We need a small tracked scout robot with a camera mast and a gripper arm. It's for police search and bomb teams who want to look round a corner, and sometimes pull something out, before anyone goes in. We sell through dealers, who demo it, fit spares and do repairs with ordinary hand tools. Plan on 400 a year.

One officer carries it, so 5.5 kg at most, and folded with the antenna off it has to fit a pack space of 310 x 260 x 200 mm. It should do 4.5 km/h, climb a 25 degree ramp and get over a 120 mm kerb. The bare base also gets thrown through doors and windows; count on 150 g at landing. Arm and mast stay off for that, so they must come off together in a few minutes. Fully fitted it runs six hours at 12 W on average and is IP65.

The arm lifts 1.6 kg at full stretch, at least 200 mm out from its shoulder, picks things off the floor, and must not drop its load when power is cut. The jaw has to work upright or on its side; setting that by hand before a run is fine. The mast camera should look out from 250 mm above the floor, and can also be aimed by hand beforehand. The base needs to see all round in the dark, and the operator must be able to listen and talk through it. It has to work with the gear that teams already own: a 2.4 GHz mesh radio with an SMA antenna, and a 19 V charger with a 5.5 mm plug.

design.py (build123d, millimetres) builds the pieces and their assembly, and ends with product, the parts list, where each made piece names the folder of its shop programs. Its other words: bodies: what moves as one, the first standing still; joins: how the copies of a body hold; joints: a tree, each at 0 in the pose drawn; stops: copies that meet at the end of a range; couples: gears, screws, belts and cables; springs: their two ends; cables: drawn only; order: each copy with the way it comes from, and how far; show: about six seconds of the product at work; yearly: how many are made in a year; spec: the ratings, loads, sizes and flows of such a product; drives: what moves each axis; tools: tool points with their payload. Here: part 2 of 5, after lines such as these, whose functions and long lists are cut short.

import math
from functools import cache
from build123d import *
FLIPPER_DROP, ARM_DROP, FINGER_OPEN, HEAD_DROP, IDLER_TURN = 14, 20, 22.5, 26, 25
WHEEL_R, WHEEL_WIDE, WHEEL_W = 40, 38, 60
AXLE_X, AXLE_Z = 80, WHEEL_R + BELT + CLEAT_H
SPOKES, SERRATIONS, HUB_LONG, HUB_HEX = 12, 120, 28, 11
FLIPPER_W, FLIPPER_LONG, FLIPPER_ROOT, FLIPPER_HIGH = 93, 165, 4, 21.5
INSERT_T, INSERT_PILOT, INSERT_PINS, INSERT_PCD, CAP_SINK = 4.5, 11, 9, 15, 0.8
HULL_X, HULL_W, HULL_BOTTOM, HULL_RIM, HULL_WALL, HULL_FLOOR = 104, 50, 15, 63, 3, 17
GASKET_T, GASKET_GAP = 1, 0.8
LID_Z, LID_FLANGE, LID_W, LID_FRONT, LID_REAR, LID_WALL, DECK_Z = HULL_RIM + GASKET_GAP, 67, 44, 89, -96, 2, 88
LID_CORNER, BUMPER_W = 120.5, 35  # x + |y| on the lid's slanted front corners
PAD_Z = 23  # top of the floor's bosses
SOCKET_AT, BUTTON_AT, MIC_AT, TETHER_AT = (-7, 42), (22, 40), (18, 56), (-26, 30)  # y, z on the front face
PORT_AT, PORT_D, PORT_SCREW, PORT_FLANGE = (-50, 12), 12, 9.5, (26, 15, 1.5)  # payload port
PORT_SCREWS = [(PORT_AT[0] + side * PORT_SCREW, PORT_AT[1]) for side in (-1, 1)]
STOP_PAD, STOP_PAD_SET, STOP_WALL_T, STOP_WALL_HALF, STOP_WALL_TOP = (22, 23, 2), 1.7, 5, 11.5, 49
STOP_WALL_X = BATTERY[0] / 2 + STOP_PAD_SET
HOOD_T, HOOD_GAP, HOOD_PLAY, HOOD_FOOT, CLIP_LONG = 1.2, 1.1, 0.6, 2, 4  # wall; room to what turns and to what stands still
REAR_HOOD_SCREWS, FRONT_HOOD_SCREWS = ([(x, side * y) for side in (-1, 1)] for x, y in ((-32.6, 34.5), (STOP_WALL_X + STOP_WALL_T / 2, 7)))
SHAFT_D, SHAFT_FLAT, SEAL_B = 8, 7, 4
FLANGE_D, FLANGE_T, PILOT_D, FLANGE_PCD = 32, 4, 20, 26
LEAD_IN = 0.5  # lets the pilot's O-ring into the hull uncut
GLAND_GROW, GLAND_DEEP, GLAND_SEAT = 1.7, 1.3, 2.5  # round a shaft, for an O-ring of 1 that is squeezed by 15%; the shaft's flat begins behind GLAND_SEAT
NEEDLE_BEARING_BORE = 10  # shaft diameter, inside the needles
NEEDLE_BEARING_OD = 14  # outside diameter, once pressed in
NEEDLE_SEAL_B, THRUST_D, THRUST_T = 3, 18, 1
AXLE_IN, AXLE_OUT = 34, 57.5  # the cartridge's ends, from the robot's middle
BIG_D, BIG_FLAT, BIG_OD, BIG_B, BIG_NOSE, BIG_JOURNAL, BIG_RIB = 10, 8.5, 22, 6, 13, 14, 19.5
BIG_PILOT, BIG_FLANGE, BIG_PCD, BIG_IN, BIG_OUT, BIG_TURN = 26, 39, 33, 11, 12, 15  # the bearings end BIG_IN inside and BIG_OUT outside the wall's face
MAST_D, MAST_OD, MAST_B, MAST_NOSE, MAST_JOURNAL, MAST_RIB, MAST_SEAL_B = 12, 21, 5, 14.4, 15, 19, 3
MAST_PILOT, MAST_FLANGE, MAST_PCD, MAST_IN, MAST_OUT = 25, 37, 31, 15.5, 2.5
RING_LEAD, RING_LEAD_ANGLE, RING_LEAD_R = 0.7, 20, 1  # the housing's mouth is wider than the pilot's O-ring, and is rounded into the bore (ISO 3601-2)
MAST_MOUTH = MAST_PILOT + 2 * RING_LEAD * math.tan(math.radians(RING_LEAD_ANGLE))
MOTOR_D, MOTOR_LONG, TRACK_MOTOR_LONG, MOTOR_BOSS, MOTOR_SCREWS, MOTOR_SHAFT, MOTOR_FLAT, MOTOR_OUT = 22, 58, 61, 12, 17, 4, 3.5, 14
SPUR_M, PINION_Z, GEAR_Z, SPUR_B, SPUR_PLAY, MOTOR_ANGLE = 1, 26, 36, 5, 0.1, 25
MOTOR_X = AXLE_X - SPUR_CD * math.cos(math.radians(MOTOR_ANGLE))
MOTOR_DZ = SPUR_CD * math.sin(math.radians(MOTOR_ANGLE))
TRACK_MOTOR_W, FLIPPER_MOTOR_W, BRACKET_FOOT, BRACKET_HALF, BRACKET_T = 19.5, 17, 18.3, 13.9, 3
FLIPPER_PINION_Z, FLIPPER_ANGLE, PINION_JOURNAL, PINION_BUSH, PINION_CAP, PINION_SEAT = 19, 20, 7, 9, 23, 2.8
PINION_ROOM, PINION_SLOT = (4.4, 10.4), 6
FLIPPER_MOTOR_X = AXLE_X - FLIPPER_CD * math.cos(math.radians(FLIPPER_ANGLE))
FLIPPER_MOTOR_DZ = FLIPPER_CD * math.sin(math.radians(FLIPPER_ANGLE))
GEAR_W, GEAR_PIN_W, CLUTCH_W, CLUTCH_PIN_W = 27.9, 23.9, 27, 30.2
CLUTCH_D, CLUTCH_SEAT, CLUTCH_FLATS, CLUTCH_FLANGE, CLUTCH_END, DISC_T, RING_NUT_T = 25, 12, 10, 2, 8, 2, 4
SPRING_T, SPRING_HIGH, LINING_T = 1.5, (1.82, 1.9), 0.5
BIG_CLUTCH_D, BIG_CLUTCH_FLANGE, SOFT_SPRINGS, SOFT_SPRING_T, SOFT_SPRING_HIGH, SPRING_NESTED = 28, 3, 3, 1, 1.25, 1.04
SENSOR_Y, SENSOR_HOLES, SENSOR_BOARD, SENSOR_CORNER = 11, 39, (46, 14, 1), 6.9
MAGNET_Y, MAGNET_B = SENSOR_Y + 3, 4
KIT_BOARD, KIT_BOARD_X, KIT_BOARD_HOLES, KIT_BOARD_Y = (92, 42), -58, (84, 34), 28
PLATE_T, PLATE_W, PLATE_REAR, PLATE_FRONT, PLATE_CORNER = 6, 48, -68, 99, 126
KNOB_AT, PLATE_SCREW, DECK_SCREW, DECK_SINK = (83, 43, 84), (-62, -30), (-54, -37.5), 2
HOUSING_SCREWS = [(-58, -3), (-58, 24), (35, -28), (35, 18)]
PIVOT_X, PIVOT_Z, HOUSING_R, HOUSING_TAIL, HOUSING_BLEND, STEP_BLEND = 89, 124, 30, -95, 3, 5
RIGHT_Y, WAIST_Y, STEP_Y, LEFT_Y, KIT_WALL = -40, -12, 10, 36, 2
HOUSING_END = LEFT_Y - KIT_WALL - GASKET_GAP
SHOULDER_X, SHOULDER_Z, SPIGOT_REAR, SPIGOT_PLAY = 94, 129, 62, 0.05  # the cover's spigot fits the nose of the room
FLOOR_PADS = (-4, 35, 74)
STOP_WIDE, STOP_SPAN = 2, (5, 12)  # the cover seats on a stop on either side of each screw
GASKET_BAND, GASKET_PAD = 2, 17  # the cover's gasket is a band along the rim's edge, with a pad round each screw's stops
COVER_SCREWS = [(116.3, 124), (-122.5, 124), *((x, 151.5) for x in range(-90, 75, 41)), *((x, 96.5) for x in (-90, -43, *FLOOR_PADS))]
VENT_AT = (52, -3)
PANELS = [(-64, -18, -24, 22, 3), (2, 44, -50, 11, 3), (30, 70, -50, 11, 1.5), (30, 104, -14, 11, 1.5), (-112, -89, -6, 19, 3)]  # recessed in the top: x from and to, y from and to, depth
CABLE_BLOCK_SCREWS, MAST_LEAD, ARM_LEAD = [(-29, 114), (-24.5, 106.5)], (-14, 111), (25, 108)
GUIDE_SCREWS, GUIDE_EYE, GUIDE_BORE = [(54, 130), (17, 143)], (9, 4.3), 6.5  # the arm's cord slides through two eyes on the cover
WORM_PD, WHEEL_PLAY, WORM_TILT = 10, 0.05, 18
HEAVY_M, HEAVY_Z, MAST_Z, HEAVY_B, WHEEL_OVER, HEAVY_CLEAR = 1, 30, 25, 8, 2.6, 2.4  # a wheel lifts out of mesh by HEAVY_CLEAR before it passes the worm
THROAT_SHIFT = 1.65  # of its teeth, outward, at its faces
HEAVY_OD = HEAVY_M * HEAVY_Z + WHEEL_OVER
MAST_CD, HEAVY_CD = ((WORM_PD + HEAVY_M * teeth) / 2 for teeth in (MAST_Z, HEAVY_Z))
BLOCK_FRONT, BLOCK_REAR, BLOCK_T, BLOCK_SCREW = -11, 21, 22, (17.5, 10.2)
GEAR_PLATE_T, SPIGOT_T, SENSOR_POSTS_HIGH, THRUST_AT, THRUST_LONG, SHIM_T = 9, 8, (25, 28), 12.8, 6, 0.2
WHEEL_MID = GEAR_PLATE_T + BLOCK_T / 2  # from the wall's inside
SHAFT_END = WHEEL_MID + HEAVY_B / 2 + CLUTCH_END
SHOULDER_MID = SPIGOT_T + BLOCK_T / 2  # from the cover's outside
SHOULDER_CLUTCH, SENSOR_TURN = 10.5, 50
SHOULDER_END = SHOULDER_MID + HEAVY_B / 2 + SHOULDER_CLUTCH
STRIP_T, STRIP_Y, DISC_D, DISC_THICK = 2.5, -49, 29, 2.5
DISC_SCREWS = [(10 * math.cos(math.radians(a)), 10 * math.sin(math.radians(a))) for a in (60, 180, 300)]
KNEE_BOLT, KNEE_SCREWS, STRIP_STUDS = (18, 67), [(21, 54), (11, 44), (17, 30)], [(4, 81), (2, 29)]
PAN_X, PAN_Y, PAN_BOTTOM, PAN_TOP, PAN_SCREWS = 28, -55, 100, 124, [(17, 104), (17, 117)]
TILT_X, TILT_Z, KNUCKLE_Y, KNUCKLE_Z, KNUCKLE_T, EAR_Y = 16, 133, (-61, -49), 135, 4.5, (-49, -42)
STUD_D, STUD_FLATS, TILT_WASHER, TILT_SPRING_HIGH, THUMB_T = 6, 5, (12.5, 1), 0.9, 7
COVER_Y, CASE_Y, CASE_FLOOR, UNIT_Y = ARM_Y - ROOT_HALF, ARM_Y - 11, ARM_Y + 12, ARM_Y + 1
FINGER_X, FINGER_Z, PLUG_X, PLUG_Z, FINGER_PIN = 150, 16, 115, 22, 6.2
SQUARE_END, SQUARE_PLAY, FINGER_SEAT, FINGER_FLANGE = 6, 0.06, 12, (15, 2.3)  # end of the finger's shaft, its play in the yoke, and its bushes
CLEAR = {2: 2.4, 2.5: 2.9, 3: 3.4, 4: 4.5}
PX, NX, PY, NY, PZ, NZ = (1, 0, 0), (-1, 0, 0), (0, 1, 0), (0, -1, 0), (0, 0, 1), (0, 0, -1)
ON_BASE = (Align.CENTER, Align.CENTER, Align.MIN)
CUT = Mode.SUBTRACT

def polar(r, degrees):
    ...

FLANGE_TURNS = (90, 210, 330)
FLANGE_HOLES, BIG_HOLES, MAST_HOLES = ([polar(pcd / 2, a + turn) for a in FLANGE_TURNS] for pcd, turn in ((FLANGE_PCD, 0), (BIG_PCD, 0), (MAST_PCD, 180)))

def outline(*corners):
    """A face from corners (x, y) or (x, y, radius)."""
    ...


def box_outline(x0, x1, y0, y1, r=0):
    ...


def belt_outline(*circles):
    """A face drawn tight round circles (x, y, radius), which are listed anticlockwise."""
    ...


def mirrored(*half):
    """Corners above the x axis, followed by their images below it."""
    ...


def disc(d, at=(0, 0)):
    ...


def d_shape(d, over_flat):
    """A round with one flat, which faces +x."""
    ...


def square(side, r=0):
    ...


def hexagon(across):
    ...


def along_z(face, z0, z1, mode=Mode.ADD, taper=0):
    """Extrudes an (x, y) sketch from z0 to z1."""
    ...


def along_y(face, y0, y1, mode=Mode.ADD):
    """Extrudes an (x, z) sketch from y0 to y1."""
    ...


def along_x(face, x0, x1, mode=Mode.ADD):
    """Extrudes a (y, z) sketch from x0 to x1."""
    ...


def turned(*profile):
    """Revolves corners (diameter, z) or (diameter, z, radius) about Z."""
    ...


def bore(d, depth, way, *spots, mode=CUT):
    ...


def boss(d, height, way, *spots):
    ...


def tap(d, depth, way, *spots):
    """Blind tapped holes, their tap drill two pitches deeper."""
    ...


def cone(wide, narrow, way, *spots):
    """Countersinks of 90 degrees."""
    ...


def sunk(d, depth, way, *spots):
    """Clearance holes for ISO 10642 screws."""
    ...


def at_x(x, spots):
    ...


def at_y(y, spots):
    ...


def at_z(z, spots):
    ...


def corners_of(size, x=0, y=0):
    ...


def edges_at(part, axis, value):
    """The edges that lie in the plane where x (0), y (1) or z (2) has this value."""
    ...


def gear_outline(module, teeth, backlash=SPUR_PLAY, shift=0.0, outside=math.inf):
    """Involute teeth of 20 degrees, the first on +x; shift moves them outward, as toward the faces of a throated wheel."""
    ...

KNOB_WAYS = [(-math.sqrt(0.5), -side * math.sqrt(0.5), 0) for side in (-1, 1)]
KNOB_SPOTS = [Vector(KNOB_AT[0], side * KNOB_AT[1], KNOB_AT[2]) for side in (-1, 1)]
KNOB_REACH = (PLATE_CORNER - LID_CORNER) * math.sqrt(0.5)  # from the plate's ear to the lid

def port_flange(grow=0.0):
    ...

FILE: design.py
def make_axle_bush():
    """z is the distance from the robot's middle. Its flange takes the flipper axle's thrust."""
    start, end, inner, outer = AXLE_IN - THRUST_T, AXLE_OUT - SEAL_B - 0.3, SHAFT_D + 0.07, NEEDLE_BEARING_OD
    with BuildPart() as bush:
        turned((inner, start), (THRUST_D, start), (THRUST_D, AXLE_IN), (outer, AXLE_IN), (outer, end - 0.5), (outer - 1, end), (inner, end))
    return bush.part


def make_bearing_spacer():
    """Lies between the inner rings on the mast's hub, so that its end screw doesn't load the balls."""
    with BuildPart() as spacer:
        turned((MAST_D + 0.1, MAST_B - MAST_IN), (MAST_NOSE, MAST_B - MAST_IN), (MAST_NOSE, MAST_OUT - MAST_B), (MAST_D + 0.1, MAST_OUT - MAST_B))
    return spacer.part


def make_shoulder_spacer():
    with BuildPart() as spacer:
        turned((BIG_D + 0.1, BIG_B - BIG_IN), (BIG_NOSE, BIG_B - BIG_IN), (BIG_NOSE, BIG_OUT - BIG_B), (BIG_D + 0.1, BIG_OUT - BIG_B))
    return spacer.part


def cross_hole(z):
    bore(3, 40, PY, (0, -20, z))


DRIVE_JOURNAL = (NEEDLE_BEARING_BORE - 0.01, GEAR_PIN_W - 4, AXLE_OUT + THRUST_T + 0.1)  # diameter, from, to


def make_drive_shaft():
    """z is the distance from the robot's middle. The needles run on its hardened and ground journal; it bears 1200 N on the wheel."""
    (d, start, collar), end = DRIVE_JOURNAL, WHEEL_W + HUB_LONG - 0.2
    with BuildPart() as shaft:
        turned((0, start), (d - 1, start), (d, start + 0.5), (d, collar), (16, collar), (16, WHEEL_W), (0, WHEEL_W))
        along_z(hexagon(HUB_HEX - 0.04), WHEEL_W, end)
        tap(4, 10.5, NZ, (0, 0, end))
        cross_hole(GEAR_PIN_W)
    return shaft.part


AXLE_END = FLIPPER_W + 2.8


def make_flipper_axle():
    """Carries the front wheels when the robot is thrown: it is hardened through, tempered and then ground."""
    with BuildPart() as axle:
        d = SHAFT_D - 0.01
        turned((0, -AXLE_END), (d - 0.8, -AXLE_END), (d, 0.4 - AXLE_END), (d, AXLE_END - 0.4), (d - 0.8, AXLE_END), (0, AXLE_END))
        for end, way in ((-1, PZ), (1, NZ)):
            along_z(box_outline(SHAFT_FLAT - SHAFT_D / 2, 5, -5, 5), end * (FLIPPER_W - INSERT_T), end * AXLE_END, CUT)
            tap(4, 10.5, way, (0, 0, end * AXLE_END))
        cross_hole(CLUTCH_PIN_W)
    return axle.part


def make_pinion():
    with BuildPart() as pinion:
        along_z(gear_outline(SPUR_M, PINION_Z), 0, SPUR_B)
        turned((0, -5), (11.4, -5), (12, -4.7), (12, 0), (0, 0))
        along_z(d_shape(MOTOR_SHAFT + 0.01, MOTOR_FLAT + 0.01), -5, SPUR_B, CUT)
        bore(2.5, 6, PX, (0, 0, -2.5))
    return pinion.part


def make_drive_gear():
    hub = GEAR_PIN_W - 4
    with BuildPart() as gear:
        along_z(gear_outline(SPUR_M, GEAR_Z), GEAR_W, GEAR_W + SPUR_B)
        turned((0, hub), (15.4, hub), (16, hub + 0.3), (16, GEAR_W), (0, GEAR_W))
        bore(NEEDLE_BEARING_BORE + 0.01, 20, PZ, (0, 0, hub))
        cross_hole(GEAR_PIN_W)
    return gear.part


PINION_TEETH = (CLUTCH_W - SPUR_B - FLIPPER_MOTOR_W, CLUTCH_W - FLIPPER_MOTOR_W)
PINION_ENDS = (PINION_TEETH[0] - PINION_SEAT, PINION_ROOM[1] + PINION_SEAT)


def make_flipper_pinion():
    """z = 0 is the motor's face. It floats on the motor's flat."""
    (start, end), d = PINION_ENDS, PINION_JOURNAL - 0.03
    with BuildPart() as pinion:
        along_z(gear_outline(SPUR_M, FLIPPER_PINION_Z), *PINION_TEETH)
        turned((0, start), (d - 0.6, start), (d, start + 0.3), (d, end - 0.3), (d - 0.6, end), (0, end))
        along_z(d_shape(MOTOR_SHAFT + 0.04, MOTOR_FLAT + 0.04), start, end, CUT)
        bore(MOTOR_SHAFT + 0.2, 2, PZ, (0, 0, start))
    return pinion.part


def make_pinion_bush():
    start, seat, face, d = PINION_ENDS[0], PINION_ROOM[0], PINION_TEETH[0] - 0.08, PINION_BUSH + 0.04
    with BuildPart() as bush:
        turned((PINION_JOURNAL + 0.01, start), (d - 0.6, start), (d, start + 0.3), (d, seat), (11, seat), (11, face), (PINION_JOURNAL + 0.01, face))
    return bush.part


def make_pinion_cap():
    """The pinion's outer bush; it is pressed in flush with the bracket."""
    face, start, end, d = PINION_TEETH[1] + 0.08, PINION_ROOM[1], PINION_ENDS[1], PINION_CAP + 0.04
    with BuildPart() as cap:
        turned((PINION_JOURNAL + 0.01, face), (11, face), (11, start), (d - 0.6, start), (d, start + 0.3), (d, end), (PINION_JOURNAL + 0.01, end))
    return cap.part


def make_clutch_gear():
    with BuildPart() as gear:
        along_z(gear_outline(SPUR_M, GEAR_Z), 0, SPUR_B)
        bore(CLUTCH_SEAT + 0.04, SPUR_B, PZ, (0, 0, 0))
    return gear.part


def clutch_end(face, end, flange_d=CLUTCH_D - 1.5, flange=CLUTCH_FLANGE):
    """From end up to the flange: the ring nut's M12 x 1, then the seat of disc and gear."""
    return [(CLUTCH_SEAT - 1.4, end), (CLUTCH_SEAT, end + 0.7), (CLUTCH_SEAT, face), (flange_d, face), (flange_d, face + flange)]


def clutch_flats(end, long=CLUTCH_END):
    """Two flats turn the disc with the shaft, so that a slipping gear can't undo the nut; they end under the gear."""
    for side in (-1, 1):
        along_z(box_outline(side * CLUTCH_FLATS / 2, side * CLUTCH_SEAT, -CLUTCH_SEAT, CLUTCH_SEAT), end, end + long + 0.3, CUT)


AXLE_THRUST = AXLE_IN - THRUST_T - 0.1  # where the clutch hub and the sleeve end, against the bushes' flanges


def make_clutch_hub():
    end, flange = CLUTCH_W - SPUR_B - CLUTCH_END, 1.6
    with BuildPart() as hub:
        turned((SHAFT_D + 0.01, end), *clutch_end(CLUTCH_W, end, flange=flange), (16, CLUTCH_W + flange), (16, AXLE_THRUST), (SHAFT_D + 0.01, AXLE_THRUST))
        clutch_flats(end)
        cross_hole(CLUTCH_PIN_W)
    return hub.part


DISC_BORE, DISC_FLATS = CLUTCH_SEAT + 0.1, CLUTCH_FLATS + 0.06


def keyed_disc(d):
    with BuildPart() as plate:
        along_z(disc(d), 0, DISC_T)
        along_z(disc(DISC_BORE) & box_outline(-DISC_FLATS / 2, DISC_FLATS / 2, -d, d), 0, DISC_T, CUT)
    return plate.part


def make_clutch_disc():
    return keyed_disc(CLUTCH_D)


def make_shoulder_disc():
    return keyed_disc(BIG_CLUTCH_D)


def make_axle_sleeve():
    """Carries the ring magnet, and holds the axle against the left bush."""
    start, seat = MAGNET_Y - MAGNET_B / 2, MAGNET_Y + MAGNET_B / 2
    with BuildPart() as sleeve:
        turned((SHAFT_D + 0.05, start), (9.95, start), (9.95, seat), (14, seat), (14, AXLE_THRUST), (SHAFT_D + 0.05, AXLE_THRUST))
        bore(2.5, 8, NY, (0, 0, 24))
    return sleeve.part


def bracket_side(motor, *under):
    """Stands on two bosses of the floor; y = 0 is the axle's height."""
    foot, half = PAD_Z - AXLE_Z, BRACKET_HALF
    right = [(BRACKET_FOOT + 3.5, foot), (BRACKET_FOOT + 3.5, foot + 5), (half, foot + 5, 1.55), (half, motor + half, half - 0.1)]
    return outline(*right, *((-c[0], *c[1:]) for c in right[::-1]), *((-c[0], *c[1:]) for c in under[::-1]), *under)


def bracket_holes(motor, pilot):
    """z = 0 is the motor's face."""
    foot = PAD_Z - AXLE_Z
    bore(MOTOR_D + 0.4, 5, NZ, (0, motor, 0))
    bore(MOTOR_BOSS, pilot, PZ, (0, motor, 0))
    bore(CLEAR[2.5], BRACKET_T, PZ, (-MOTOR_SCREWS / 2, motor, 0), (MOTOR_SCREWS / 2, motor, 0))
    bore(CLEAR[3], 5, PY, (-BRACKET_FOOT, foot, -1), (BRACKET_FOOT, foot, -1))


def motor_bracket(high):
    motor, foot = MOTOR_DZ if high else -MOTOR_DZ, PAD_Z - AXLE_Z
    under = [(11.4, -MOTOR_DZ + 11.4, 11.3), (11.4, foot)] if high else [(9, foot - 3, 2), (12, foot)]
    with BuildPart() as bracket:
        along_z(bracket_side(motor, *under), -5, BRACKET_T)
        bracket_holes(motor, BRACKET_T)
    return bracket.part


def make_flipper_bracket():
    """The seats of bush and cap are bored in line."""
    motor, (floor, roof), end = -FLIPPER_MOTOR_DZ, PINION_ROOM, PINION_ENDS[1]
    with BuildPart() as bracket:
        along_z(bracket_side(motor), -5, BRACKET_T)
        along_z(disc(2 * BRACKET_HALF - 0.4, (0, motor)), BRACKET_T, end)
        bracket_holes(motor, PINION_ENDS[0])
        bore(PINION_BUSH, floor, PZ, (0, motor, 0))
        bore(PINION_CAP, end - floor, NZ, (0, motor, end))
        bore(5, floor - BRACKET_T, NZ, (-MOTOR_SCREWS / 2, motor, floor), (MOTOR_SCREWS / 2, motor, floor))
        along_z(box_outline(PINION_SLOT, 20, -30, 10), floor, roof, CUT)  # slot for the clutch gear
    return bracket.part


def make_low_bracket():
    return motor_bracket(False)


def make_high_bracket():
    return motor_bracket(True)


HOOD_BOTTOM, UNDER_LID, MOTOR_CAP_W = HULL_FLOOR + HOOD_PLAY, LID_Z - HOOD_PLAY, TRACK_MOTOR_LONG - TRACK_MOTOR_W - 3.5
PINION_R, GEAR_R = (SPUR_M * (teeth + 2) / 2 + HOOD_GAP for teeth in (PINION_Z, GEAR_Z))  # the room that they take
BULKHEAD_X, TUNNEL_R, TRAY_Z, SADDLE_D = PINION_R + HOOD_T - MOTOR_X, 9.2, STOP_WALL_TOP + HOOD_FOOT, PILOT_D + 0.4
# Where the hoods hold a lead: its diameter, its place, its way, and the side from which it snaps in
KEYHOLES = {"right motor": (2.6, (BULKHEAD_X - 0.6, MOTOR_CAP_W, AXLE_Z - MOTOR_DZ), PX, PY), "left motor": (2.6, (BULKHEAD_X - 4, -MOTOR_CAP_W, AXLE_Z + MOTOR_DZ), PX, NY),
            "speaker": (1.4, (-89, 0, 65.5), PZ, NX)}
TUNNEL_TOP = AXLE_Z + TUNNEL_R + HOOD_T
CLIPS = {name: (d, Vector(foot) + Vector(mouth) * (d / 2 + 0.5), way, mouth) for name, (d, foot, way, mouth) in {
    "battery": (3.5, (49, -3, TRAY_Z), NY, PZ), "thermistor": (1.2, (58, 7, TRAY_Z), NY, PZ), "charge": (2.2, (AXLE_X, -5, TUNNEL_TOP), NX, PZ), "button": (1.4, (AXLE_X, 22, TUNNEL_TOP), NX, PZ),
    "microphone": (1.2, (AXLE_X, 14, TUNNEL_TOP), NX, PZ), "sensor": (1.5, (AXLE_X - TUNNEL_R - HOOD_T, 19, AXLE_Z - 1), PZ, NX)}.items()}


def keyhole(d, deep):
    """A lead snaps into it from +x."""
    return disc(d + 0.2) + box_outline(0, deep, -0.35 * d, 0.35 * d)


def rear_hood_side(left, grow):
    """Round the low pinion, the gear, and the high motor or, on the left, its pinion."""
    low, high, r = AXLE_Z - MOTOR_DZ, AXLE_Z + MOTOR_DZ, PINION_R + grow
    front = [(-MOTOR_X, high, r)] if left else [(-MOTOR_X, low, r), (-MOTOR_X, high, MOTOR_D / 2 + HOOD_PLAY + grow)]
    return belt_outline((r - MOTOR_X, -grow, 0), *front, (-AXLE_X, AXLE_Z, GEAR_R + grow), (-AXLE_X - GEAR_R - grow, -grow, 0))


def make_rear_hood():
    """A bulkhead from wall to wall, and a roof that ends at the lid's walls, over both track drives."""
    step, wall, lid, rear, feet = TRACK_MOTOR_W - 5 - HOOD_PLAY, HULL_W - HULL_WALL - HOOD_PLAY, LID_W - LID_WALL - HOOD_PLAY, -92.4, PAD_Z + 7.5
    with BuildPart() as hood:
        for grow, mode in ((HOOD_T, Mode.ADD), (0, CUT)):
            along_y(rear_hood_side(False, grow), -HULL_W, step - grow, mode)
            along_y(rear_hood_side(True, grow), step - grow, HULL_W, mode)
        for side in (-1, 1):  # cheeks saddle the cartridges
            cheek = (rear_hood_side(side > 0, HOOD_T) & box_outline(rear, -64, AXLE_Z + 5, DECK_Z)) - disc(SADDLE_D, (-AXLE_X, AXLE_Z))
            along_y(cheek, side * (AXLE_IN + 2), side * (AXLE_IN + 2 + HOOD_T))
        half = mirrored((feet, 23), (HOOD_BOTTOM, 23), (HOOD_BOTTOM, 44), (46, 44), (46, wall), (UNDER_LID, wall), (UNDER_LID, lid), (DECK_Z, lid))  # clears brackets and side cameras
        along_x(outline(*((y, z) for z, y in half)), -HULL_X, 0, Mode.INTERSECT)
        along_z(outline((0, HULL_W), (-63, HULL_W), (-63, 40.4), (rear, 40.4, 4.2), (rear, -39.4, 4.2), (-63, -39.4), (-63, -HULL_W), (0, -HULL_W)), 0, DECK_Z, Mode.INTERSECT)
        along_x(box_outline(-HULL_W, -lid, AXLE_Z + MOTOR_DZ, DECK_Z), -HULL_X, 0, CUT)  # opens the high motor's keyhole
        for x, y in REAR_HOOD_SCREWS:  # feet, on two bosses of the floor
            along_z(box_outline(x - 6, x, y - 3, y + 3), 0, PAD_Z, CUT)
            along_z(box_outline(BULKHEAD_X - HOOD_T, x + 3, y - 5, y + 5), PAD_Z, PAD_Z + HOOD_FOOT)
        bore(CLEAR[2.5], HOOD_FOOT, PZ, *at_z(PAD_Z, REAR_HOOD_SCREWS))
        for d, spot, way, mouth in KEYHOLES.values():
            extrude(Plane(spot, x_dir=mouth, z_dir=way) * keyhole(d, 10), amount=4, both=True, mode=CUT)
    return hood.part


def arch(r):
    """Over the flipper axle, and straight down to the floor."""
    rear, front = AXLE_X - r, AXLE_X + r
    bend = Edge.make_three_point_arc((front, AXLE_Z), (AXLE_X, AXLE_Z + r), (rear, AXLE_Z))
    return Face(Wire([bend, *Wire.make_polygon([(rear, AXLE_Z), (rear, HOOD_BOTTOM), (front, HOOD_BOTTOM), (front, AXLE_Z)], close=False).edges()]))


def make_front_hood():
    """It saddles both cartridges and covers gear, clutch and axle; its tray is screwed to the battery's wall."""
    end, saddle, gear, skirt = 41 - HOOD_PLAY, SADDLE_D / 2, -FLIPPER_MOTOR_W - PINION_ENDS[1] - HOOD_PLAY, AXLE_Z - 8.5
    steps = [(-end, saddle), (gear, GEAR_R), (-20.5, CLUTCH_D / 2 + HOOD_GAP), (-13.2, TUNNEL_R), (32.2, saddle), (end, 0)]  # where each begins, and its radius
    motor, corner, front = (FLIPPER_MOTOR_X, AXLE_Z - FLIPPER_MOTOR_DZ), LID_CORNER - 6, LID_FRONT - LID_WALL - HOOD_PLAY
    wall, ledge = HULL_X - HULL_WALL - HOOD_PLAY, 28 + HOOD_PLAY
    with BuildPart() as hood:
        along_z(box_outline(STOP_WALL_X, AXLE_X, -STOP_WALL_HALF, STOP_WALL_HALF, 2), STOP_WALL_TOP, TRAY_Z)
        for grow, mode in ((HOOD_T, Mode.ADD), (0, CUT)):
            for (start, r), (stop, _) in zip(steps, steps[1:]):
                along_y(arch(r + grow), max(start - grow, -end), min(stop + grow, end), mode)
        along_y(box_outline(0, HULL_X, 0, skirt), gear, end, CUT)  # over the sensor board
        along_y(disc(2 * (BRACKET_HALF + HOOD_PLAY), motor), gear, -STOP_WALL_HALF - 0.2, CUT)
        along_y(outline((AXLE_X, 0), (120, 0), (120, DECK_Z), (wall, DECK_Z), (wall, ledge), (AXLE_X, ledge)), -end, end, CUT)
        along_y(box_outline(wall - 3, HULL_X, 0, AXLE_Z + 8), gear, steps[2][0], CUT)  # the tub's front wall shuts this side
        along_y(box_outline(AXLE_X + TUNNEL_R + HOOD_T, HULL_X, 0, SOCKET_AT[1] + 5), -14.5, 0, CUT)  # round the charge socket
        along_z(outline((front, 0), (front, front - corner), (corner - HULL_W, -HULL_W), (120, -HULL_W), (120, 0)), UNDER_LID, DECK_Z, CUT)  # the lid's front shuts this corner
        bore(CLEAR[2.5], HOOD_FOOT, PZ, *at_z(STOP_WALL_TOP, FRONT_HOOD_SCREWS))
        for d, spot, way, mouth in CLIPS.values():
            extrude(Plane(spot, x_dir=mouth, z_dir=way) * (disc(d + 2 * HOOD_T) - keyhole(d, 10)), amount=CLIP_LONG / 2, both=True)
    return hood.part


# ---------------------------------------------------------------- kit: deck plate and housing, in the robot's frame

HOUSING_Z = PIVOT_Z - HOUSING_R
HOUSING_TOP = PIVOT_Z + HOUSING_R
KIT_BOARD_POSTS = corners_of(KIT_BOARD_HOLES, KIT_BOARD_X, PIVOT_Z)
RIGHT_FLANGE = [(PIVOT_X + x, PIVOT_Z + z) for x, z in (polar(MAST_PCD / 2, a + 180 - WORM_TILT) for a in FLANGE_TURNS)]
LEFT_FLANGE = [(SHOULDER_X + x, SHOULDER_Z + z) for x, z in (polar(BIG_PCD / 2, a + BIG_TURN) for a in FLANGE_TURNS)]
SHOULDER_POSTS = [(SHOULDER_X + x, SHOULDER_Z + z) for x, z in (polar(SENSOR_HOLES / 2, a - SENSOR_TURN) for a in (0, 180))]
SHOULDER_UNIT = Pos(SHOULDER_X, LEFT_Y - SHOULDER_MID, SHOULDER_Z) * Rot(0, WORM_TILT, 180) * Pos(0, 0, -HEAVY_CD)
BLOCK_HOLES = [(BLOCK_SCREW[0], side * BLOCK_SCREW[1]) for side in (-1, 1)]


def make_deck_plate():
    ear = LID_CORNER + 0.2
    with BuildPart() as plate:
        plan = outline(*mirrored((PLATE_FRONT, PLATE_CORNER - PLATE_FRONT, 2), (PLATE_CORNER - 53, 53, 1), (68, PLATE_W, 4.2), (PLATE_REAR, PLATE_W, 1)))
        along_z(plan, 78, DECK_Z + PLATE_T)
        along_z(outline(*mirrored((110, ear - 110), (ear - LID_W - 0.2, LID_W + 0.2, 3.1), (-80, LID_W + 0.2))), 78, DECK_Z, CUT)  # skirts and ears grip the lid
        along_z(box_outline(88, 110, -40, 40), 78, DECK_Z, CUT)
        along_z(box_outline(-32, 28, -36, 41, 8), DECK_Z, DECK_Z + PLATE_T, CUT)  # lightening windows
        along_z(box_outline(42, 80, -34, 33, 8), DECK_Z, DECK_Z + PLATE_T, CUT)
        for pocket in (box_outline(-33, 29.5, -42, 42, 3.2), outline(*mirrored((96, 22, 3.2), (76, 42, 3.2), (40.5, 42, 3.2))), box_outline(-65, -36, 29.5, 42, 3.2),
                       outline((-48, -42, 3.2), (-36, -42, 3.2), (-36, 1, 3.2), (-52, 1, 3.2), (-52, -8.5, 3.2), (-65, -8.5, 3.2), (-65, -24, 3.2), (-48, -24, 3.2))):
            along_z(pocket, DECK_Z, DECK_Z + PLATE_T - 2, CUT)  # and pockets underneath
        along_z(box_outline(-20, 60, -PLATE_W - 1, -LID_W), 78, DECK_Z, CUT)  # the right skirt grips only at its ends
        along_z(box_outline(-48, 48, LID_W, PLATE_W + 1), 78, DECK_Z, CUT)  # and so does the left
        along_z(Pos(*PORT_AT) * port_flange(0.7), DECK_Z, DECK_Z + PLATE_T, CUT)
        bore(8, DECK_SINK, NZ, (*DECK_SCREW, DECK_Z + PLATE_T))
        bore(CLEAR[3], PLATE_T, PZ, (*DECK_SCREW, DECK_Z))
        sunk(3, PLATE_T, PZ, *at_z(DECK_Z, HOUSING_SCREWS))
        sunk(3, PLATE_T, NZ, (*PLATE_SCREW, DECK_Z + PLATE_T))
        for spot, way in zip(KNOB_SPOTS, KNOB_WAYS):
            bore(CLEAR[4], KNOB_REACH, way, spot)
    return plate.part


def housing_side(nose=PIVOT_X):
    return box_outline(HOUSING_TAIL - HOUSING_R, nose + HOUSING_R, HOUSING_Z, HOUSING_TOP, HOUSING_R)


ROOM_FRONT, ROOM_ROOF, ROOM_PAD = PIVOT_X + 24.5, HOUSING_TOP - 5, HOUSING_Z + 5


def housing_room(*rear):
    """The roof is thick enough for its recesses, the floor has pads for the screws."""
    floor = HOUSING_Z + KIT_WALL
    rear = rear or [(HOUSING_TAIL - 25, ROOM_ROOF, 24.9), (HOUSING_TAIL - 25, ROOM_PAD, 24.9), (-37, ROOM_PAD, 3), (-33, floor, 8.5)]
    pads = [corner for x in FLOOR_PADS for corner in ((x - 9, floor, 8.5), (x - 5, ROOM_PAD, 3), (x + 5, ROOM_PAD, 3), (x + 9, floor, 8.5))]
    return outline(*rear, *pads, (ROOM_FRONT, floor, 27.4), (ROOM_FRONT, ROOM_ROOF, 25))


def cover_stops(play=0.0):
    """Strips along the rim's outer edge, one at each screw."""
    inset = STOP_WIDE + play
    band = housing_side() - box_outline(HOUSING_TAIL - HOUSING_R + inset, PIVOT_X + HOUSING_R - inset, HOUSING_Z + inset, HOUSING_TOP - inset, HOUSING_R - inset - 0.01)
    return [band & Pos(*at) * square(STOP_SPAN[1] + 2 * play) for at in COVER_SCREWS]


def dip(panel):
    """A recessed panel, seen from the side."""
    x0, x1, *_, deep = panel
    return outline((x0, HOUSING_TOP), (x0 + deep, HOUSING_TOP - deep), (x1 - deep, HOUSING_TOP - deep), (x1, HOUSING_TOP))

@cache
def make_housing():
    nose = PIVOT_X - 3
    with BuildPart() as front:
        side = outline((-35, HOUSING_Z), (nose + HOUSING_R, HOUSING_Z, HOUSING_R), (nose + HOUSING_R, HOUSING_TOP, HOUSING_R), (-9, HOUSING_TOP, 5), (-35, 118, 10))
        along_y(side - dip(PANELS[1]) - dip(PANELS[2]), RIGHT_Y, WAIST_Y + 4)  # the blend of each side dips with the panels
        fillet(edges_at(front, 1, RIGHT_Y), HOUSING_BLEND)
    with BuildPart() as step:  # the nose blends into its longer left part
        inner, outer, high = HOUSING_R - 1, HOUSING_R + STEP_BLEND + 1, STEP_Y - STEP_BLEND - 1
        section = outline((inner, STEP_Y + 1), (outer, STEP_Y + 1), (outer, STEP_Y), (HOUSING_R, STEP_Y, STEP_BLEND), (HOUSING_R, high), (inner, high))
        revolve(Pos(nose, 0, PIVOT_Z) * Rot(0, 80, 0) * section, Axis((nose, 0, PIVOT_Z), NY), 160)
        along_y(housing_side(), high, STEP_Y, Mode.INTERSECT)
    with BuildPart() as housing:
        along_y(housing_side(nose) - dip(PANELS[0]), WAIST_Y, STEP_Y)
        fillet(edges_at(housing, 1, WAIST_Y), HOUSING_BLEND)
        add(front.part)
        add(step.part)
        along_y(housing_side(), STEP_Y, HOUSING_END)
        for strip, at in zip(cover_stops(), COVER_SCREWS):
            for stop in (strip - Pos(*at) * square(STOP_SPAN[0])).faces():
                along_y(stop, HOUSING_END, HOUSING_END + GASKET_GAP)
        for x0, x1, y0, y1, deep in PANELS:
            loft([Pos(0, 0, HOUSING_TOP + 1) * box_outline(x0 - 1, x1 + 1, y0 - 1, y1 + 1, 4 + deep), Pos(0, 0, HOUSING_TOP - deep) * box_outline(x0 + deep, x1 - deep, y0 + deep, y1 - deep, 3)], ruled=True, mode=CUT)
        along_y(housing_room(), WAIST_Y + KIT_WALL, HOUSING_END, CUT)
        along_y(housing_room((-9, HOUSING_TOP - 5, 8.5), (-32, 117, 8.5), (-32, HOUSING_Z + KIT_WALL, 8.5)), RIGHT_Y + KIT_WALL, WAIST_Y + KIT_WALL, CUT)
        bore(MAST_PILOT, KIT_WALL, PY, (PIVOT_X, RIGHT_Y, PIVOT_Z))
        with Locations(Plane((PIVOT_X, RIGHT_Y, PIVOT_Z), z_dir=PY)):  # lead-in for the O-ring
            Cone(MAST_MOUTH / 2, MAST_PILOT / 2, RING_LEAD, align=ON_BASE, mode=CUT)
        fillet(edges_at(housing, 1, RIGHT_Y + RING_LEAD), RING_LEAD_R)
        bore(CLEAR[3], KIT_WALL, PY, *at_y(RIGHT_Y, RIGHT_FLANGE))
        bore(CLEAR[2.5], KIT_WALL, PY, *at_y(RIGHT_Y, CABLE_BLOCK_SCREWS))
        bore(7, KIT_WALL, PY, *at_y(RIGHT_Y, [MAST_LEAD]))
        tap(2.5, 6, NY, *at_y(HOUSING_END, COVER_SCREWS))
        bore(3, 5, PZ, *at_z(HOUSING_Z, HOUSING_SCREWS))
        bore(PORT_D + 0.1, 5, PZ, (*PORT_AT, HOUSING_Z))
        tap(2.5, 3.3, PZ, *at_z(HOUSING_Z, PORT_SCREWS))
        bore(6, 5, NZ, (*VENT_AT, HOUSING_TOP))  # M6 x 0.75
    return housing.part


def make_housing_gasket():
    """EPDM of 60 Shore A at most, narrow between the screws so that the thin cover can squeeze it."""
    relief = offset(housing_side(), -GASKET_BAND) - [disc(GASKET_PAD, at) for at in COVER_SCREWS]
    with BuildPart() as gasket:
        along_z(housing_side() - housing_room() - relief - cover_stops(0.2), 0, GASKET_T)
        bore(2.6, GASKET_T, PZ, *at_z(0, COVER_SCREWS))
    return gasket.part


def make_housing_cover():
    """Its thick nose is a spigot in the housing's room, and carries the shoulder's cartridge and worm unit."""
    inside, face, play = LEFT_Y - KIT_WALL, LEFT_Y - SPIGOT_T, SPIGOT_PLAY
    with BuildPart() as cover:
        along_y(housing_side(), inside, LEFT_Y)
        along_y(outline((SPIGOT_REAR, ROOM_PAD + play, 4), (ROOM_FRONT - play, ROOM_PAD + play, 24.4), (ROOM_FRONT - play, ROOM_ROOF - play, 25), (SPIGOT_REAR, ROOM_ROOF - play, 4)), face, inside)
        chamfer(edges_at(cover, 1, face), LEAD_IN)
        boss(6, inside - KIT_BOARD_Y, NY, *at_y(inside, KIT_BOARD_POSTS))
        tap(2.5, 5.2, PY, *at_y(KIT_BOARD_Y, KIT_BOARD_POSTS))
        bore(BIG_PILOT, SPIGOT_T, NY, (SHOULDER_X, LEFT_Y, SHOULDER_Z))
        cone(BIG_PILOT + 2 * LEAD_IN, BIG_PILOT, NY, (SHOULDER_X, LEFT_Y, SHOULDER_Z))
        bore(3, SPIGOT_T, NY, *at_y(LEFT_Y, LEFT_FLANGE))
        sunk(3, SPIGOT_T, NY, *((SHOULDER_UNIT * Pos(x, -SHOULDER_MID, z)).position for x, z in BLOCK_HOLES))
        tap(2.5, 5.2, PY, *at_y(face, SHOULDER_POSTS))
        bore(CLEAR[2.5], KIT_WALL, NY, *at_y(LEFT_Y, COVER_SCREWS))
        boss(7, 5.5, NY, *at_y(inside, GUIDE_SCREWS))
        tap(3, 4.8, NY, *at_y(LEFT_Y, GUIDE_SCREWS))
        boss(13, 2.5, NY, *at_y(inside, [ARM_LEAD]))
        bore(8, KIT_WALL + 2.5, NY, *at_y(LEFT_Y, [ARM_LEAD]))  # M8 x 0.75
    return cover.part


CABLE_GLAND = (-7, RIGHT_Y - 7, MAST_LEAD[1])


def make_cable_block():
    with BuildPart() as block:
        along_y(outline((-35, 118, 1), (-7, 118, 2.5), (-7, 103, 1), (-29, 103, 1), (-29, 109, 2.1), (-35, 109, 1)), RIGHT_Y - 14, RIGHT_Y)
        bore(7, 7, NY, *at_y(RIGHT_Y, [MAST_LEAD]))
        bore(8, 11, NX, CABLE_GLAND)  # M8 x 0.75
        bore(7.25, 12.5, NX, CABLE_GLAND)
        tap(2.5, 6.8, NY, *at_y(RIGHT_Y, CABLE_BLOCK_SCREWS))
    return block.part


# ---------------------------------------------------------------- worm unit

def make_worm_block():
    """The worm's axis is x; the wheel lies above it."""
    s, z = BLOCK_SCREW
    with BuildPart() as block:
        side = outline(*mirrored((BLOCK_FRONT, 5.5, 1), (6, 5.5, 3.1), (13.5, 13.5, 1), (BLOCK_REAR, 13.5, 1)))
        along_y(side - disc(HEAVY_OD + 1, (0, HEAVY_CD)), -BLOCK_T / 2, BLOCK_T / 2)
        along_z(box_outline(-7.5, 11, -6.4, 6.4, 2.05), -15, 15, CUT)
        bore(MOTOR_BOSS, 11, NX, (BLOCK_REAR, 0, 0))
        bore(8, 4, PX, (BLOCK_FRONT, 0, 0))
        bore(CLEAR[2.5], BLOCK_REAR - BLOCK_FRONT, PX, *at_x(BLOCK_FRONT, [(-MOTOR_SCREWS / 2, 0), (MOTOR_SCREWS / 2, 0)]))
        bore(2.5, BLOCK_T, PY, *at_y(-BLOCK_T / 2, [(s, z), (s, -z)]))
        for y, way in ((-BLOCK_T / 2, PY), (BLOCK_T / 2, NY)):  # tapped from both sides: it fits left and right
            bore(3, 9, way, *at_y(y, [(s, z), (s, -z)]))
    return block.part


WORM_END, WORM_NECK, WORM_COLLAR, WORM_NOSE = 18.5, 11, THRUST_AT - 0.08, 6  # the end play is set by the shim behind the thrust bush
WORM_OD, WORM_ROOT, WORM_LEAD = MOTOR_BOSS - 0.1, WORM_PD - 2.5 * HEAVY_M, math.pi * HEAVY_M  # it just passes the thrust bush's seat
WORM_GAP = WORM_LEAD / 2 - 2.5 * HEAVY_M * math.tan(math.radians(20)) + 0.04  # at the groove's root
WORM_FLAT, WORM_RELIEF = (BLOCK_REAR - MOTOR_OUT, WORM_END - 1), MOTOR_SHAFT + 0.2  # the bore is a D over this span, and round beyond it
WORM_BLANK = [(0, BLOCK_FRONT), (WORM_NOSE - 0.6, BLOCK_FRONT), (WORM_NOSE - 0.03, BLOCK_FRONT + 0.3), (WORM_NOSE - 0.03, -6.45), (WORM_ROOT + 1.2, -6.45), (WORM_OD, -4.95), (WORM_OD, 4.5),
              (WORM_ROOT - 0.2, 6.4), (WORM_ROOT - 0.2, WORM_NECK), (10.5, WORM_NECK), (10.5, WORM_COLLAR), (6.97, WORM_COLLAR), (6.97, WORM_END - 0.3), (6.4, WORM_END), (0, WORM_END)]


def make_heavy_worm():
    """It floats on the motor's flat, which bears 130 MPa at the current limit; its thrust goes to the bushes alone. Its thread is case hardened, and its journals are then ground."""
    with BuildPart() as worm:
        turned(*WORM_BLANK)
        r0, r1 = WORM_ROOT / 2, WORM_OD / 2 + 0.2
        top = WORM_GAP / 2 + (r1 - r0) * math.tan(math.radians(20))
        section = Plane.XZ * outline((r0, -WORM_GAP / 2), (r1, -top), (r1, top), (r0, WORM_GAP / 2))
        turn = Solid.sweep(section, Wire([Edge.make_helix(WORM_LEAD, WORM_LEAD, WORM_PD / 2)]), is_frenet=True)
        for k in range(-4, 2):  # single start, right hand
            add(Pos(0, 0, (k + 0.5) * WORM_LEAD) * turn, mode=CUT, clean=False)
        along_z(d_shape(MOTOR_SHAFT + 0.04, MOTOR_FLAT + 0.04), *WORM_FLAT, CUT)
        bore(WORM_RELIEF, WORM_FLAT[0] - BLOCK_FRONT, PZ, (0, 0, BLOCK_FRONT))
        bore(WORM_RELIEF, WORM_END - WORM_FLAT[1], NZ, (0, 0, WORM_END))
    return worm.part


def make_nose_bush():
    with BuildPart() as bush:
        turned((WORM_NOSE + 0.01, 0), (7.6, 0), (8.04, 0.3), (8.04, 3.5), (9.5, 3.5), (9.5, 4.5), (WORM_NOSE + 0.01, 4.5))
    return bush.part


def make_thrust_bush():
    with BuildPart() as bush:
        turned((7.01, 0), (MOTOR_BOSS - 0.4, 0), (MOTOR_BOSS + 0.04, 0.3), (MOTOR_BOSS + 0.04, THRUST_LONG), (7.01, THRUST_LONG))
    return bush.part


@cache
def throated_teeth(count=HEAVY_Z):
    """A wheel of aluminium bronze, plunge-hobbed to order by a gear maker, that wraps the worm and touches it along lines. By ISO 14521 its flanks may bear 660 MPa and its roots 128.
    They bear 450 at 5.7 N m; 535 and 30 when the shoulder's clutch slips, and 390 and 13 when the mast's does."""
    half, twist, outside = HEAVY_B / 2, math.degrees(HEAVY_B / WORM_PD / count), HEAVY_M * count + WHEEL_OVER
    with BuildPart() as teeth:
        loft([Pos(0, 0, side * half) * Rot(0, 0, side * twist) * gear_outline(HEAVY_M, count, WHEEL_PLAY, abs(side) * THROAT_SHIFT, outside) for side in (-1, 0, 1)])
    return teeth.part


def clutch_wheel(count):
    with BuildPart() as wheel:
        add(throated_teeth(count))
        bore(CLUTCH_SEAT + 0.04, HEAVY_B, PZ, (0, 0, -HEAVY_B / 2))
    return wheel.part


def make_worm_wheel():
    return clutch_wheel(MAST_Z)


def make_shoulder_wheel():
    return clutch_wheel(HEAVY_Z)


def make_finger_wheel():
    hub = CASE_FLOOR + 2 - RECESS_T - FINGER_FLANGE[1] - UNIT_Y - 0.1
    with BuildPart() as wheel:
        with Locations(Rot(0, 0, 90 + FINGER_OPEN)):  # a tooth points at the worm
            add(throated_teeth())
        boss(16, hub, PZ, (0, 0, 0))
        bore(SHAFT_D + 0.01, hub + HEAVY_B, NZ, (0, 0, hub))
        cross_hole(FINGER_PIN)
    return wheel.part


def make_gear_plate():
    """Sets the distance of the mast's worm from its cartridge."""
    with BuildPart() as plate:
        along_z(outline((-22, -4, 4), (-7, -18.5, 8), (6, -18.5, 5), (13.3, -31.3, 2), (22, -31.3, 2), (22, 5, 4), (7, 16.5, 8), (-7, 16.5, 8), (-22, 5, 4)), -GEAR_PLATE_T / 2, GEAR_PLATE_T / 2)
        bore(MAST_PILOT, GEAR_PLATE_T, PZ, (0, 0, -GEAR_PLATE_T / 2))
        bore(3, GEAR_PLATE_T, PZ, *at_z(-GEAR_PLATE_T / 2, MAST_HOLES))
        bore(2.5, GEAR_PLATE_T, PZ, *at_z(-GEAR_PLATE_T / 2, [(-SENSOR_HOLES / 2, 0), (SENSOR_HOLES / 2, 0)]))
        sunk(3, GEAR_PLATE_T, PZ, *((x, z - MAST_CD, -GEAR_PLATE_T / 2) for x, z in BLOCK_HOLES))
    return plate.part


MAST_TIP, SHOULDER_TIP, HUB_START = RIGHT_Y - STRIP_Y - 0.2, 27, 0.2 - MAST_IN  # where the shafts end, and the mast's hub begins


def output_end(d, over_flat, start, tip):
    """The flat and the end screw's hole, for a hub that begins at start."""
    along_z(box_outline(over_flat - d / 2, d, -d, d), start + GLAND_SEAT - 0.2, tip, CUT)
    tap(4, 8.5, NZ, (0, 0, tip))


def output_bore(d, over_flat, start, end):
    """A hub's D-bore. The lip seal runs on the hub, so an O-ring at its inner end seals it to the shaft, where that is still round."""
    along_z(d_shape(d + 0.02, over_flat + 0.02), start, end, CUT)
    bore(d + 0.1, GLAND_SEAT, PZ, (0, 0, start))
    bore(d + GLAND_GROW, GLAND_DEEP, PZ, (0, 0, start))


def make_mast_shaft():
    """z = 0 is the wall's outside; the clutch is on the inner end, the sensor's magnet in it."""
    face, end, d, tip = -KIT_WALL - WHEEL_MID + HEAVY_B / 2, -KIT_WALL - SHAFT_END, SHAFT_D - 0.01, MAST_TIP
    with BuildPart() as shaft:
        turned((0, end), *clutch_end(face, end), (MAST_NOSE, face + CLUTCH_FLANGE), (MAST_NOSE, -MAST_IN), (d, -MAST_IN), (d, tip - 0.4), (d - 0.8, tip), (0, tip))
        output_end(SHAFT_D, SHAFT_FLAT, HUB_START, tip)
        clutch_flats(end)
        bore(6.05, 2.5, PZ, (0, 0, end))
    return shaft.part


def make_shoulder_shaft():
    face, end, d, tip = HEAVY_B / 2 + LINING_T - SHOULDER_MID, -SHOULDER_END, BIG_D - 0.01, SHOULDER_TIP
    with BuildPart() as shaft:
        turned((0, end), *clutch_end(face, end, BIG_CLUTCH_D, BIG_CLUTCH_FLANGE), (BIG_NOSE, face + BIG_CLUTCH_FLANGE), (BIG_NOSE, -BIG_IN), (d, -BIG_IN), (d, tip - 0.4), (d - 0.8, tip), (0, tip))
        output_end(BIG_D, BIG_FLAT, BIG_OUT, tip)
        clutch_flats(end, SHOULDER_CLUTCH)
        bore(6.05, 2.5, PZ, (0, 0, end))
    return shaft.part


# ---------------------------------------------------------------- mast and camera head

UPPER_Y = STRIP_Y + STRIP_T  # the upper strip's inner face


def make_mast_hub():
    """Its sleeve runs through both bearings, so that the shaft's flat takes only torque."""
    end, d, journal = RIGHT_Y - STRIP_Y, MAST_D - 0.01, MAST_JOURNAL - 0.02
    with BuildPart() as hub:
        turned((0, HUB_START), (d - 0.6, HUB_START), (d, HUB_START + 0.3), (d, MAST_OUT), (MAST_NOSE, MAST_OUT), (journal, MAST_OUT + 0.3), (journal, end - 3), (DISC_D, end - 3), (DISC_D, end), (0, end))
        output_bore(SHAFT_D, SHAFT_FLAT, HUB_START, end)
        bore(3, 3, NZ, *at_z(end, DISC_SCREWS))
    return hub.part


def make_mast_disc():
    with BuildPart() as cap:
        turned((0, 1), (10, 1), (10, 0), (DISC_D, 0), (DISC_D, DISC_THICK - 1), (DISC_D - 2, DISC_THICK), (0, DISC_THICK))
        bore(CLEAR[3], DISC_THICK, PZ, *at_z(0, DISC_SCREWS))
    return cap.part


def make_lower_strip():
    with BuildPart() as strip:
        along_y(outline((-19.5, -15.5, 15), (14, -15.5, 15), (28, 53, 30), (28, 77, 9.5), (10, 77, 8), (1.5, 54, 30)), STRIP_Y - STRIP_T, STRIP_Y)
        bore(10, STRIP_T, NY, (0, STRIP_Y, 0))
        bore(CLEAR[3], STRIP_T, NY, *at_y(STRIP_Y, [*DISC_SCREWS, STRIP_STUDS[1]]))
        bore(CLEAR[4], STRIP_T, NY, *at_y(STRIP_Y, [KNEE_BOLT]))
        sunk(3, STRIP_T, PY, *at_y(STRIP_Y - STRIP_T, KNEE_SCREWS))
    return strip.part


def make_upper_strip():
    with BuildPart() as strip:
        along_y(outline((-3, 24, 3), (21, 24, 3), (26.5, 54, 30), (26.5, 86, 8), (33, 99, 8), (33, 122, 4), (-3.5, 122, 8), (-3.5, 104, 3), (0, 100, 4), (0, 52, 30)), STRIP_Y, UPPER_Y)
        bore(3, STRIP_T, PY, *at_y(STRIP_Y, [*KNEE_SCREWS, STRIP_STUDS[1]]))  # tapped, and their screws end flush: this face sweeps past the cord
        bore(CLEAR[3], STRIP_T, PY, *at_y(STRIP_Y, [STRIP_STUDS[0], *PAN_SCREWS]))
        bore(CLEAR[4], STRIP_T, PY, *at_y(STRIP_Y, [KNEE_BOLT]))
    return strip.part


def make_pan_block():
    with BuildPart() as block:
        along_z(outline((13, STRIP_Y), (36, STRIP_Y), (36, PAN_Y - 6.5, 2), (22, PAN_Y - 6.5, 4), (21, STRIP_Y - 4.6, 3.1), (13, STRIP_Y - 4.6, 1)), PAN_BOTTOM, PAN_TOP)
        bore(6, PAN_TOP - PAN_BOTTOM, PZ, (PAN_X, PAN_Y, PAN_BOTTOM))
        bore(8, 5, PZ, (PAN_X, PAN_Y, PAN_BOTTOM))
        bore(3, 8, NY, *at_y(STRIP_Y, PAN_SCREWS))
    return block.part


POST_SEAT = PAN_TOP + 0.6  # the wave washer lies under it


def make_pan_post():
    foot, top = PAN_BOTTOM + 4.95, KNUCKLE_Z + 1.8
    with BuildPart() as post:
        turned((0, foot), (5.4, foot), (5.96, foot + 0.3), (5.96, POST_SEAT), (11, POST_SEAT), (11, KNUCKLE_Z), (5.98, KNUCKLE_Z), (5.98, top - 0.3), (5.4, top), (0, top))
        tap(3, 6.5, PZ, (0, 0, foot))
        tap(3, 6.2, NZ, (0, 0, top))
    return post.part


def make_tilt_knuckle():
    with BuildPart() as knuckle:
        along_y(outline((TILT_X - 5.5, TILT_Z - 5.5, 5), (TILT_X + 5.5, TILT_Z - 5.5, 5), (TILT_X + 5.5, KNUCKLE_Z), (PAN_X + 5.5, KNUCKLE_Z), (PAN_X + 5.5, KNUCKLE_Z + KNUCKLE_T, 1), (TILT_X - 5.5, KNUCKLE_Z + KNUCKLE_T, 5.5)), *KNUCKLE_Y)
        bore(STUD_D + 0.1, 12, PY, (TILT_X, KNUCKLE_Y[0], TILT_Z))
        bore(6, 2, PZ, (PAN_X, PAN_Y, KNUCKLE_Z))
        sunk(3, KNUCKLE_T, NZ, (PAN_X, PAN_Y, KNUCKLE_Z + KNUCKLE_T))
    return knuckle.part


KNUCKLE_WIDE = KNUCKLE_Y[1] - KNUCKLE_Y[0]
STUD_BODY, THUMB_AT = KNUCKLE_WIDE + TILT_WASHER[1] + 0.5, KNUCKLE_WIDE + TILT_WASHER[1] + TILT_SPRING_HIGH


def make_tilt_stud():
    """z = 0 is the ear's face. Both ends are M4; its flats turn the washer with the head, so that tilting can't undo the thumb wheel."""
    root, end, d = -6.5, THUMB_AT + THUMB_T + 0.6, STUD_D - 0.03
    with BuildPart() as stud:
        turned((0, root), (3.2, root), (4, root + 0.4), (4, -1.5), (3, -1.5), (3, 0), (d, 0), (d, STUD_BODY), (3, STUD_BODY), (3, STUD_BODY + 1.5), (4, STUD_BODY + 1.5), (4, end - 0.4), (3.2, end), (0, end))
        for side in (-1, 1):
            along_z(box_outline(side * STUD_FLATS / 2, side * STUD_D, -STUD_D, STUD_D), KNUCKLE_WIDE - 0.5, STUD_BODY, CUT)
    return stud.part


def make_tilt_washer():
    d, thick = TILT_WASHER
    with BuildPart() as washer:
        along_z(disc(d), 0, thick)
        along_z(disc(STUD_D + 0.2) & box_outline(-STUD_FLATS / 2 - 0.1, STUD_FLATS / 2 + 0.1, -d, d), 0, thick, CUT)
    return washer.part


def make_thumb_wheel():
    with BuildPart() as wheel:
        turned((4, 0), (25, 0), (26, 0.5), (26, 3.5), (25, 4), (10, 4), (8, THUMB_T), (4, THUMB_T))  # knurled rim, M4
    return wheel.part
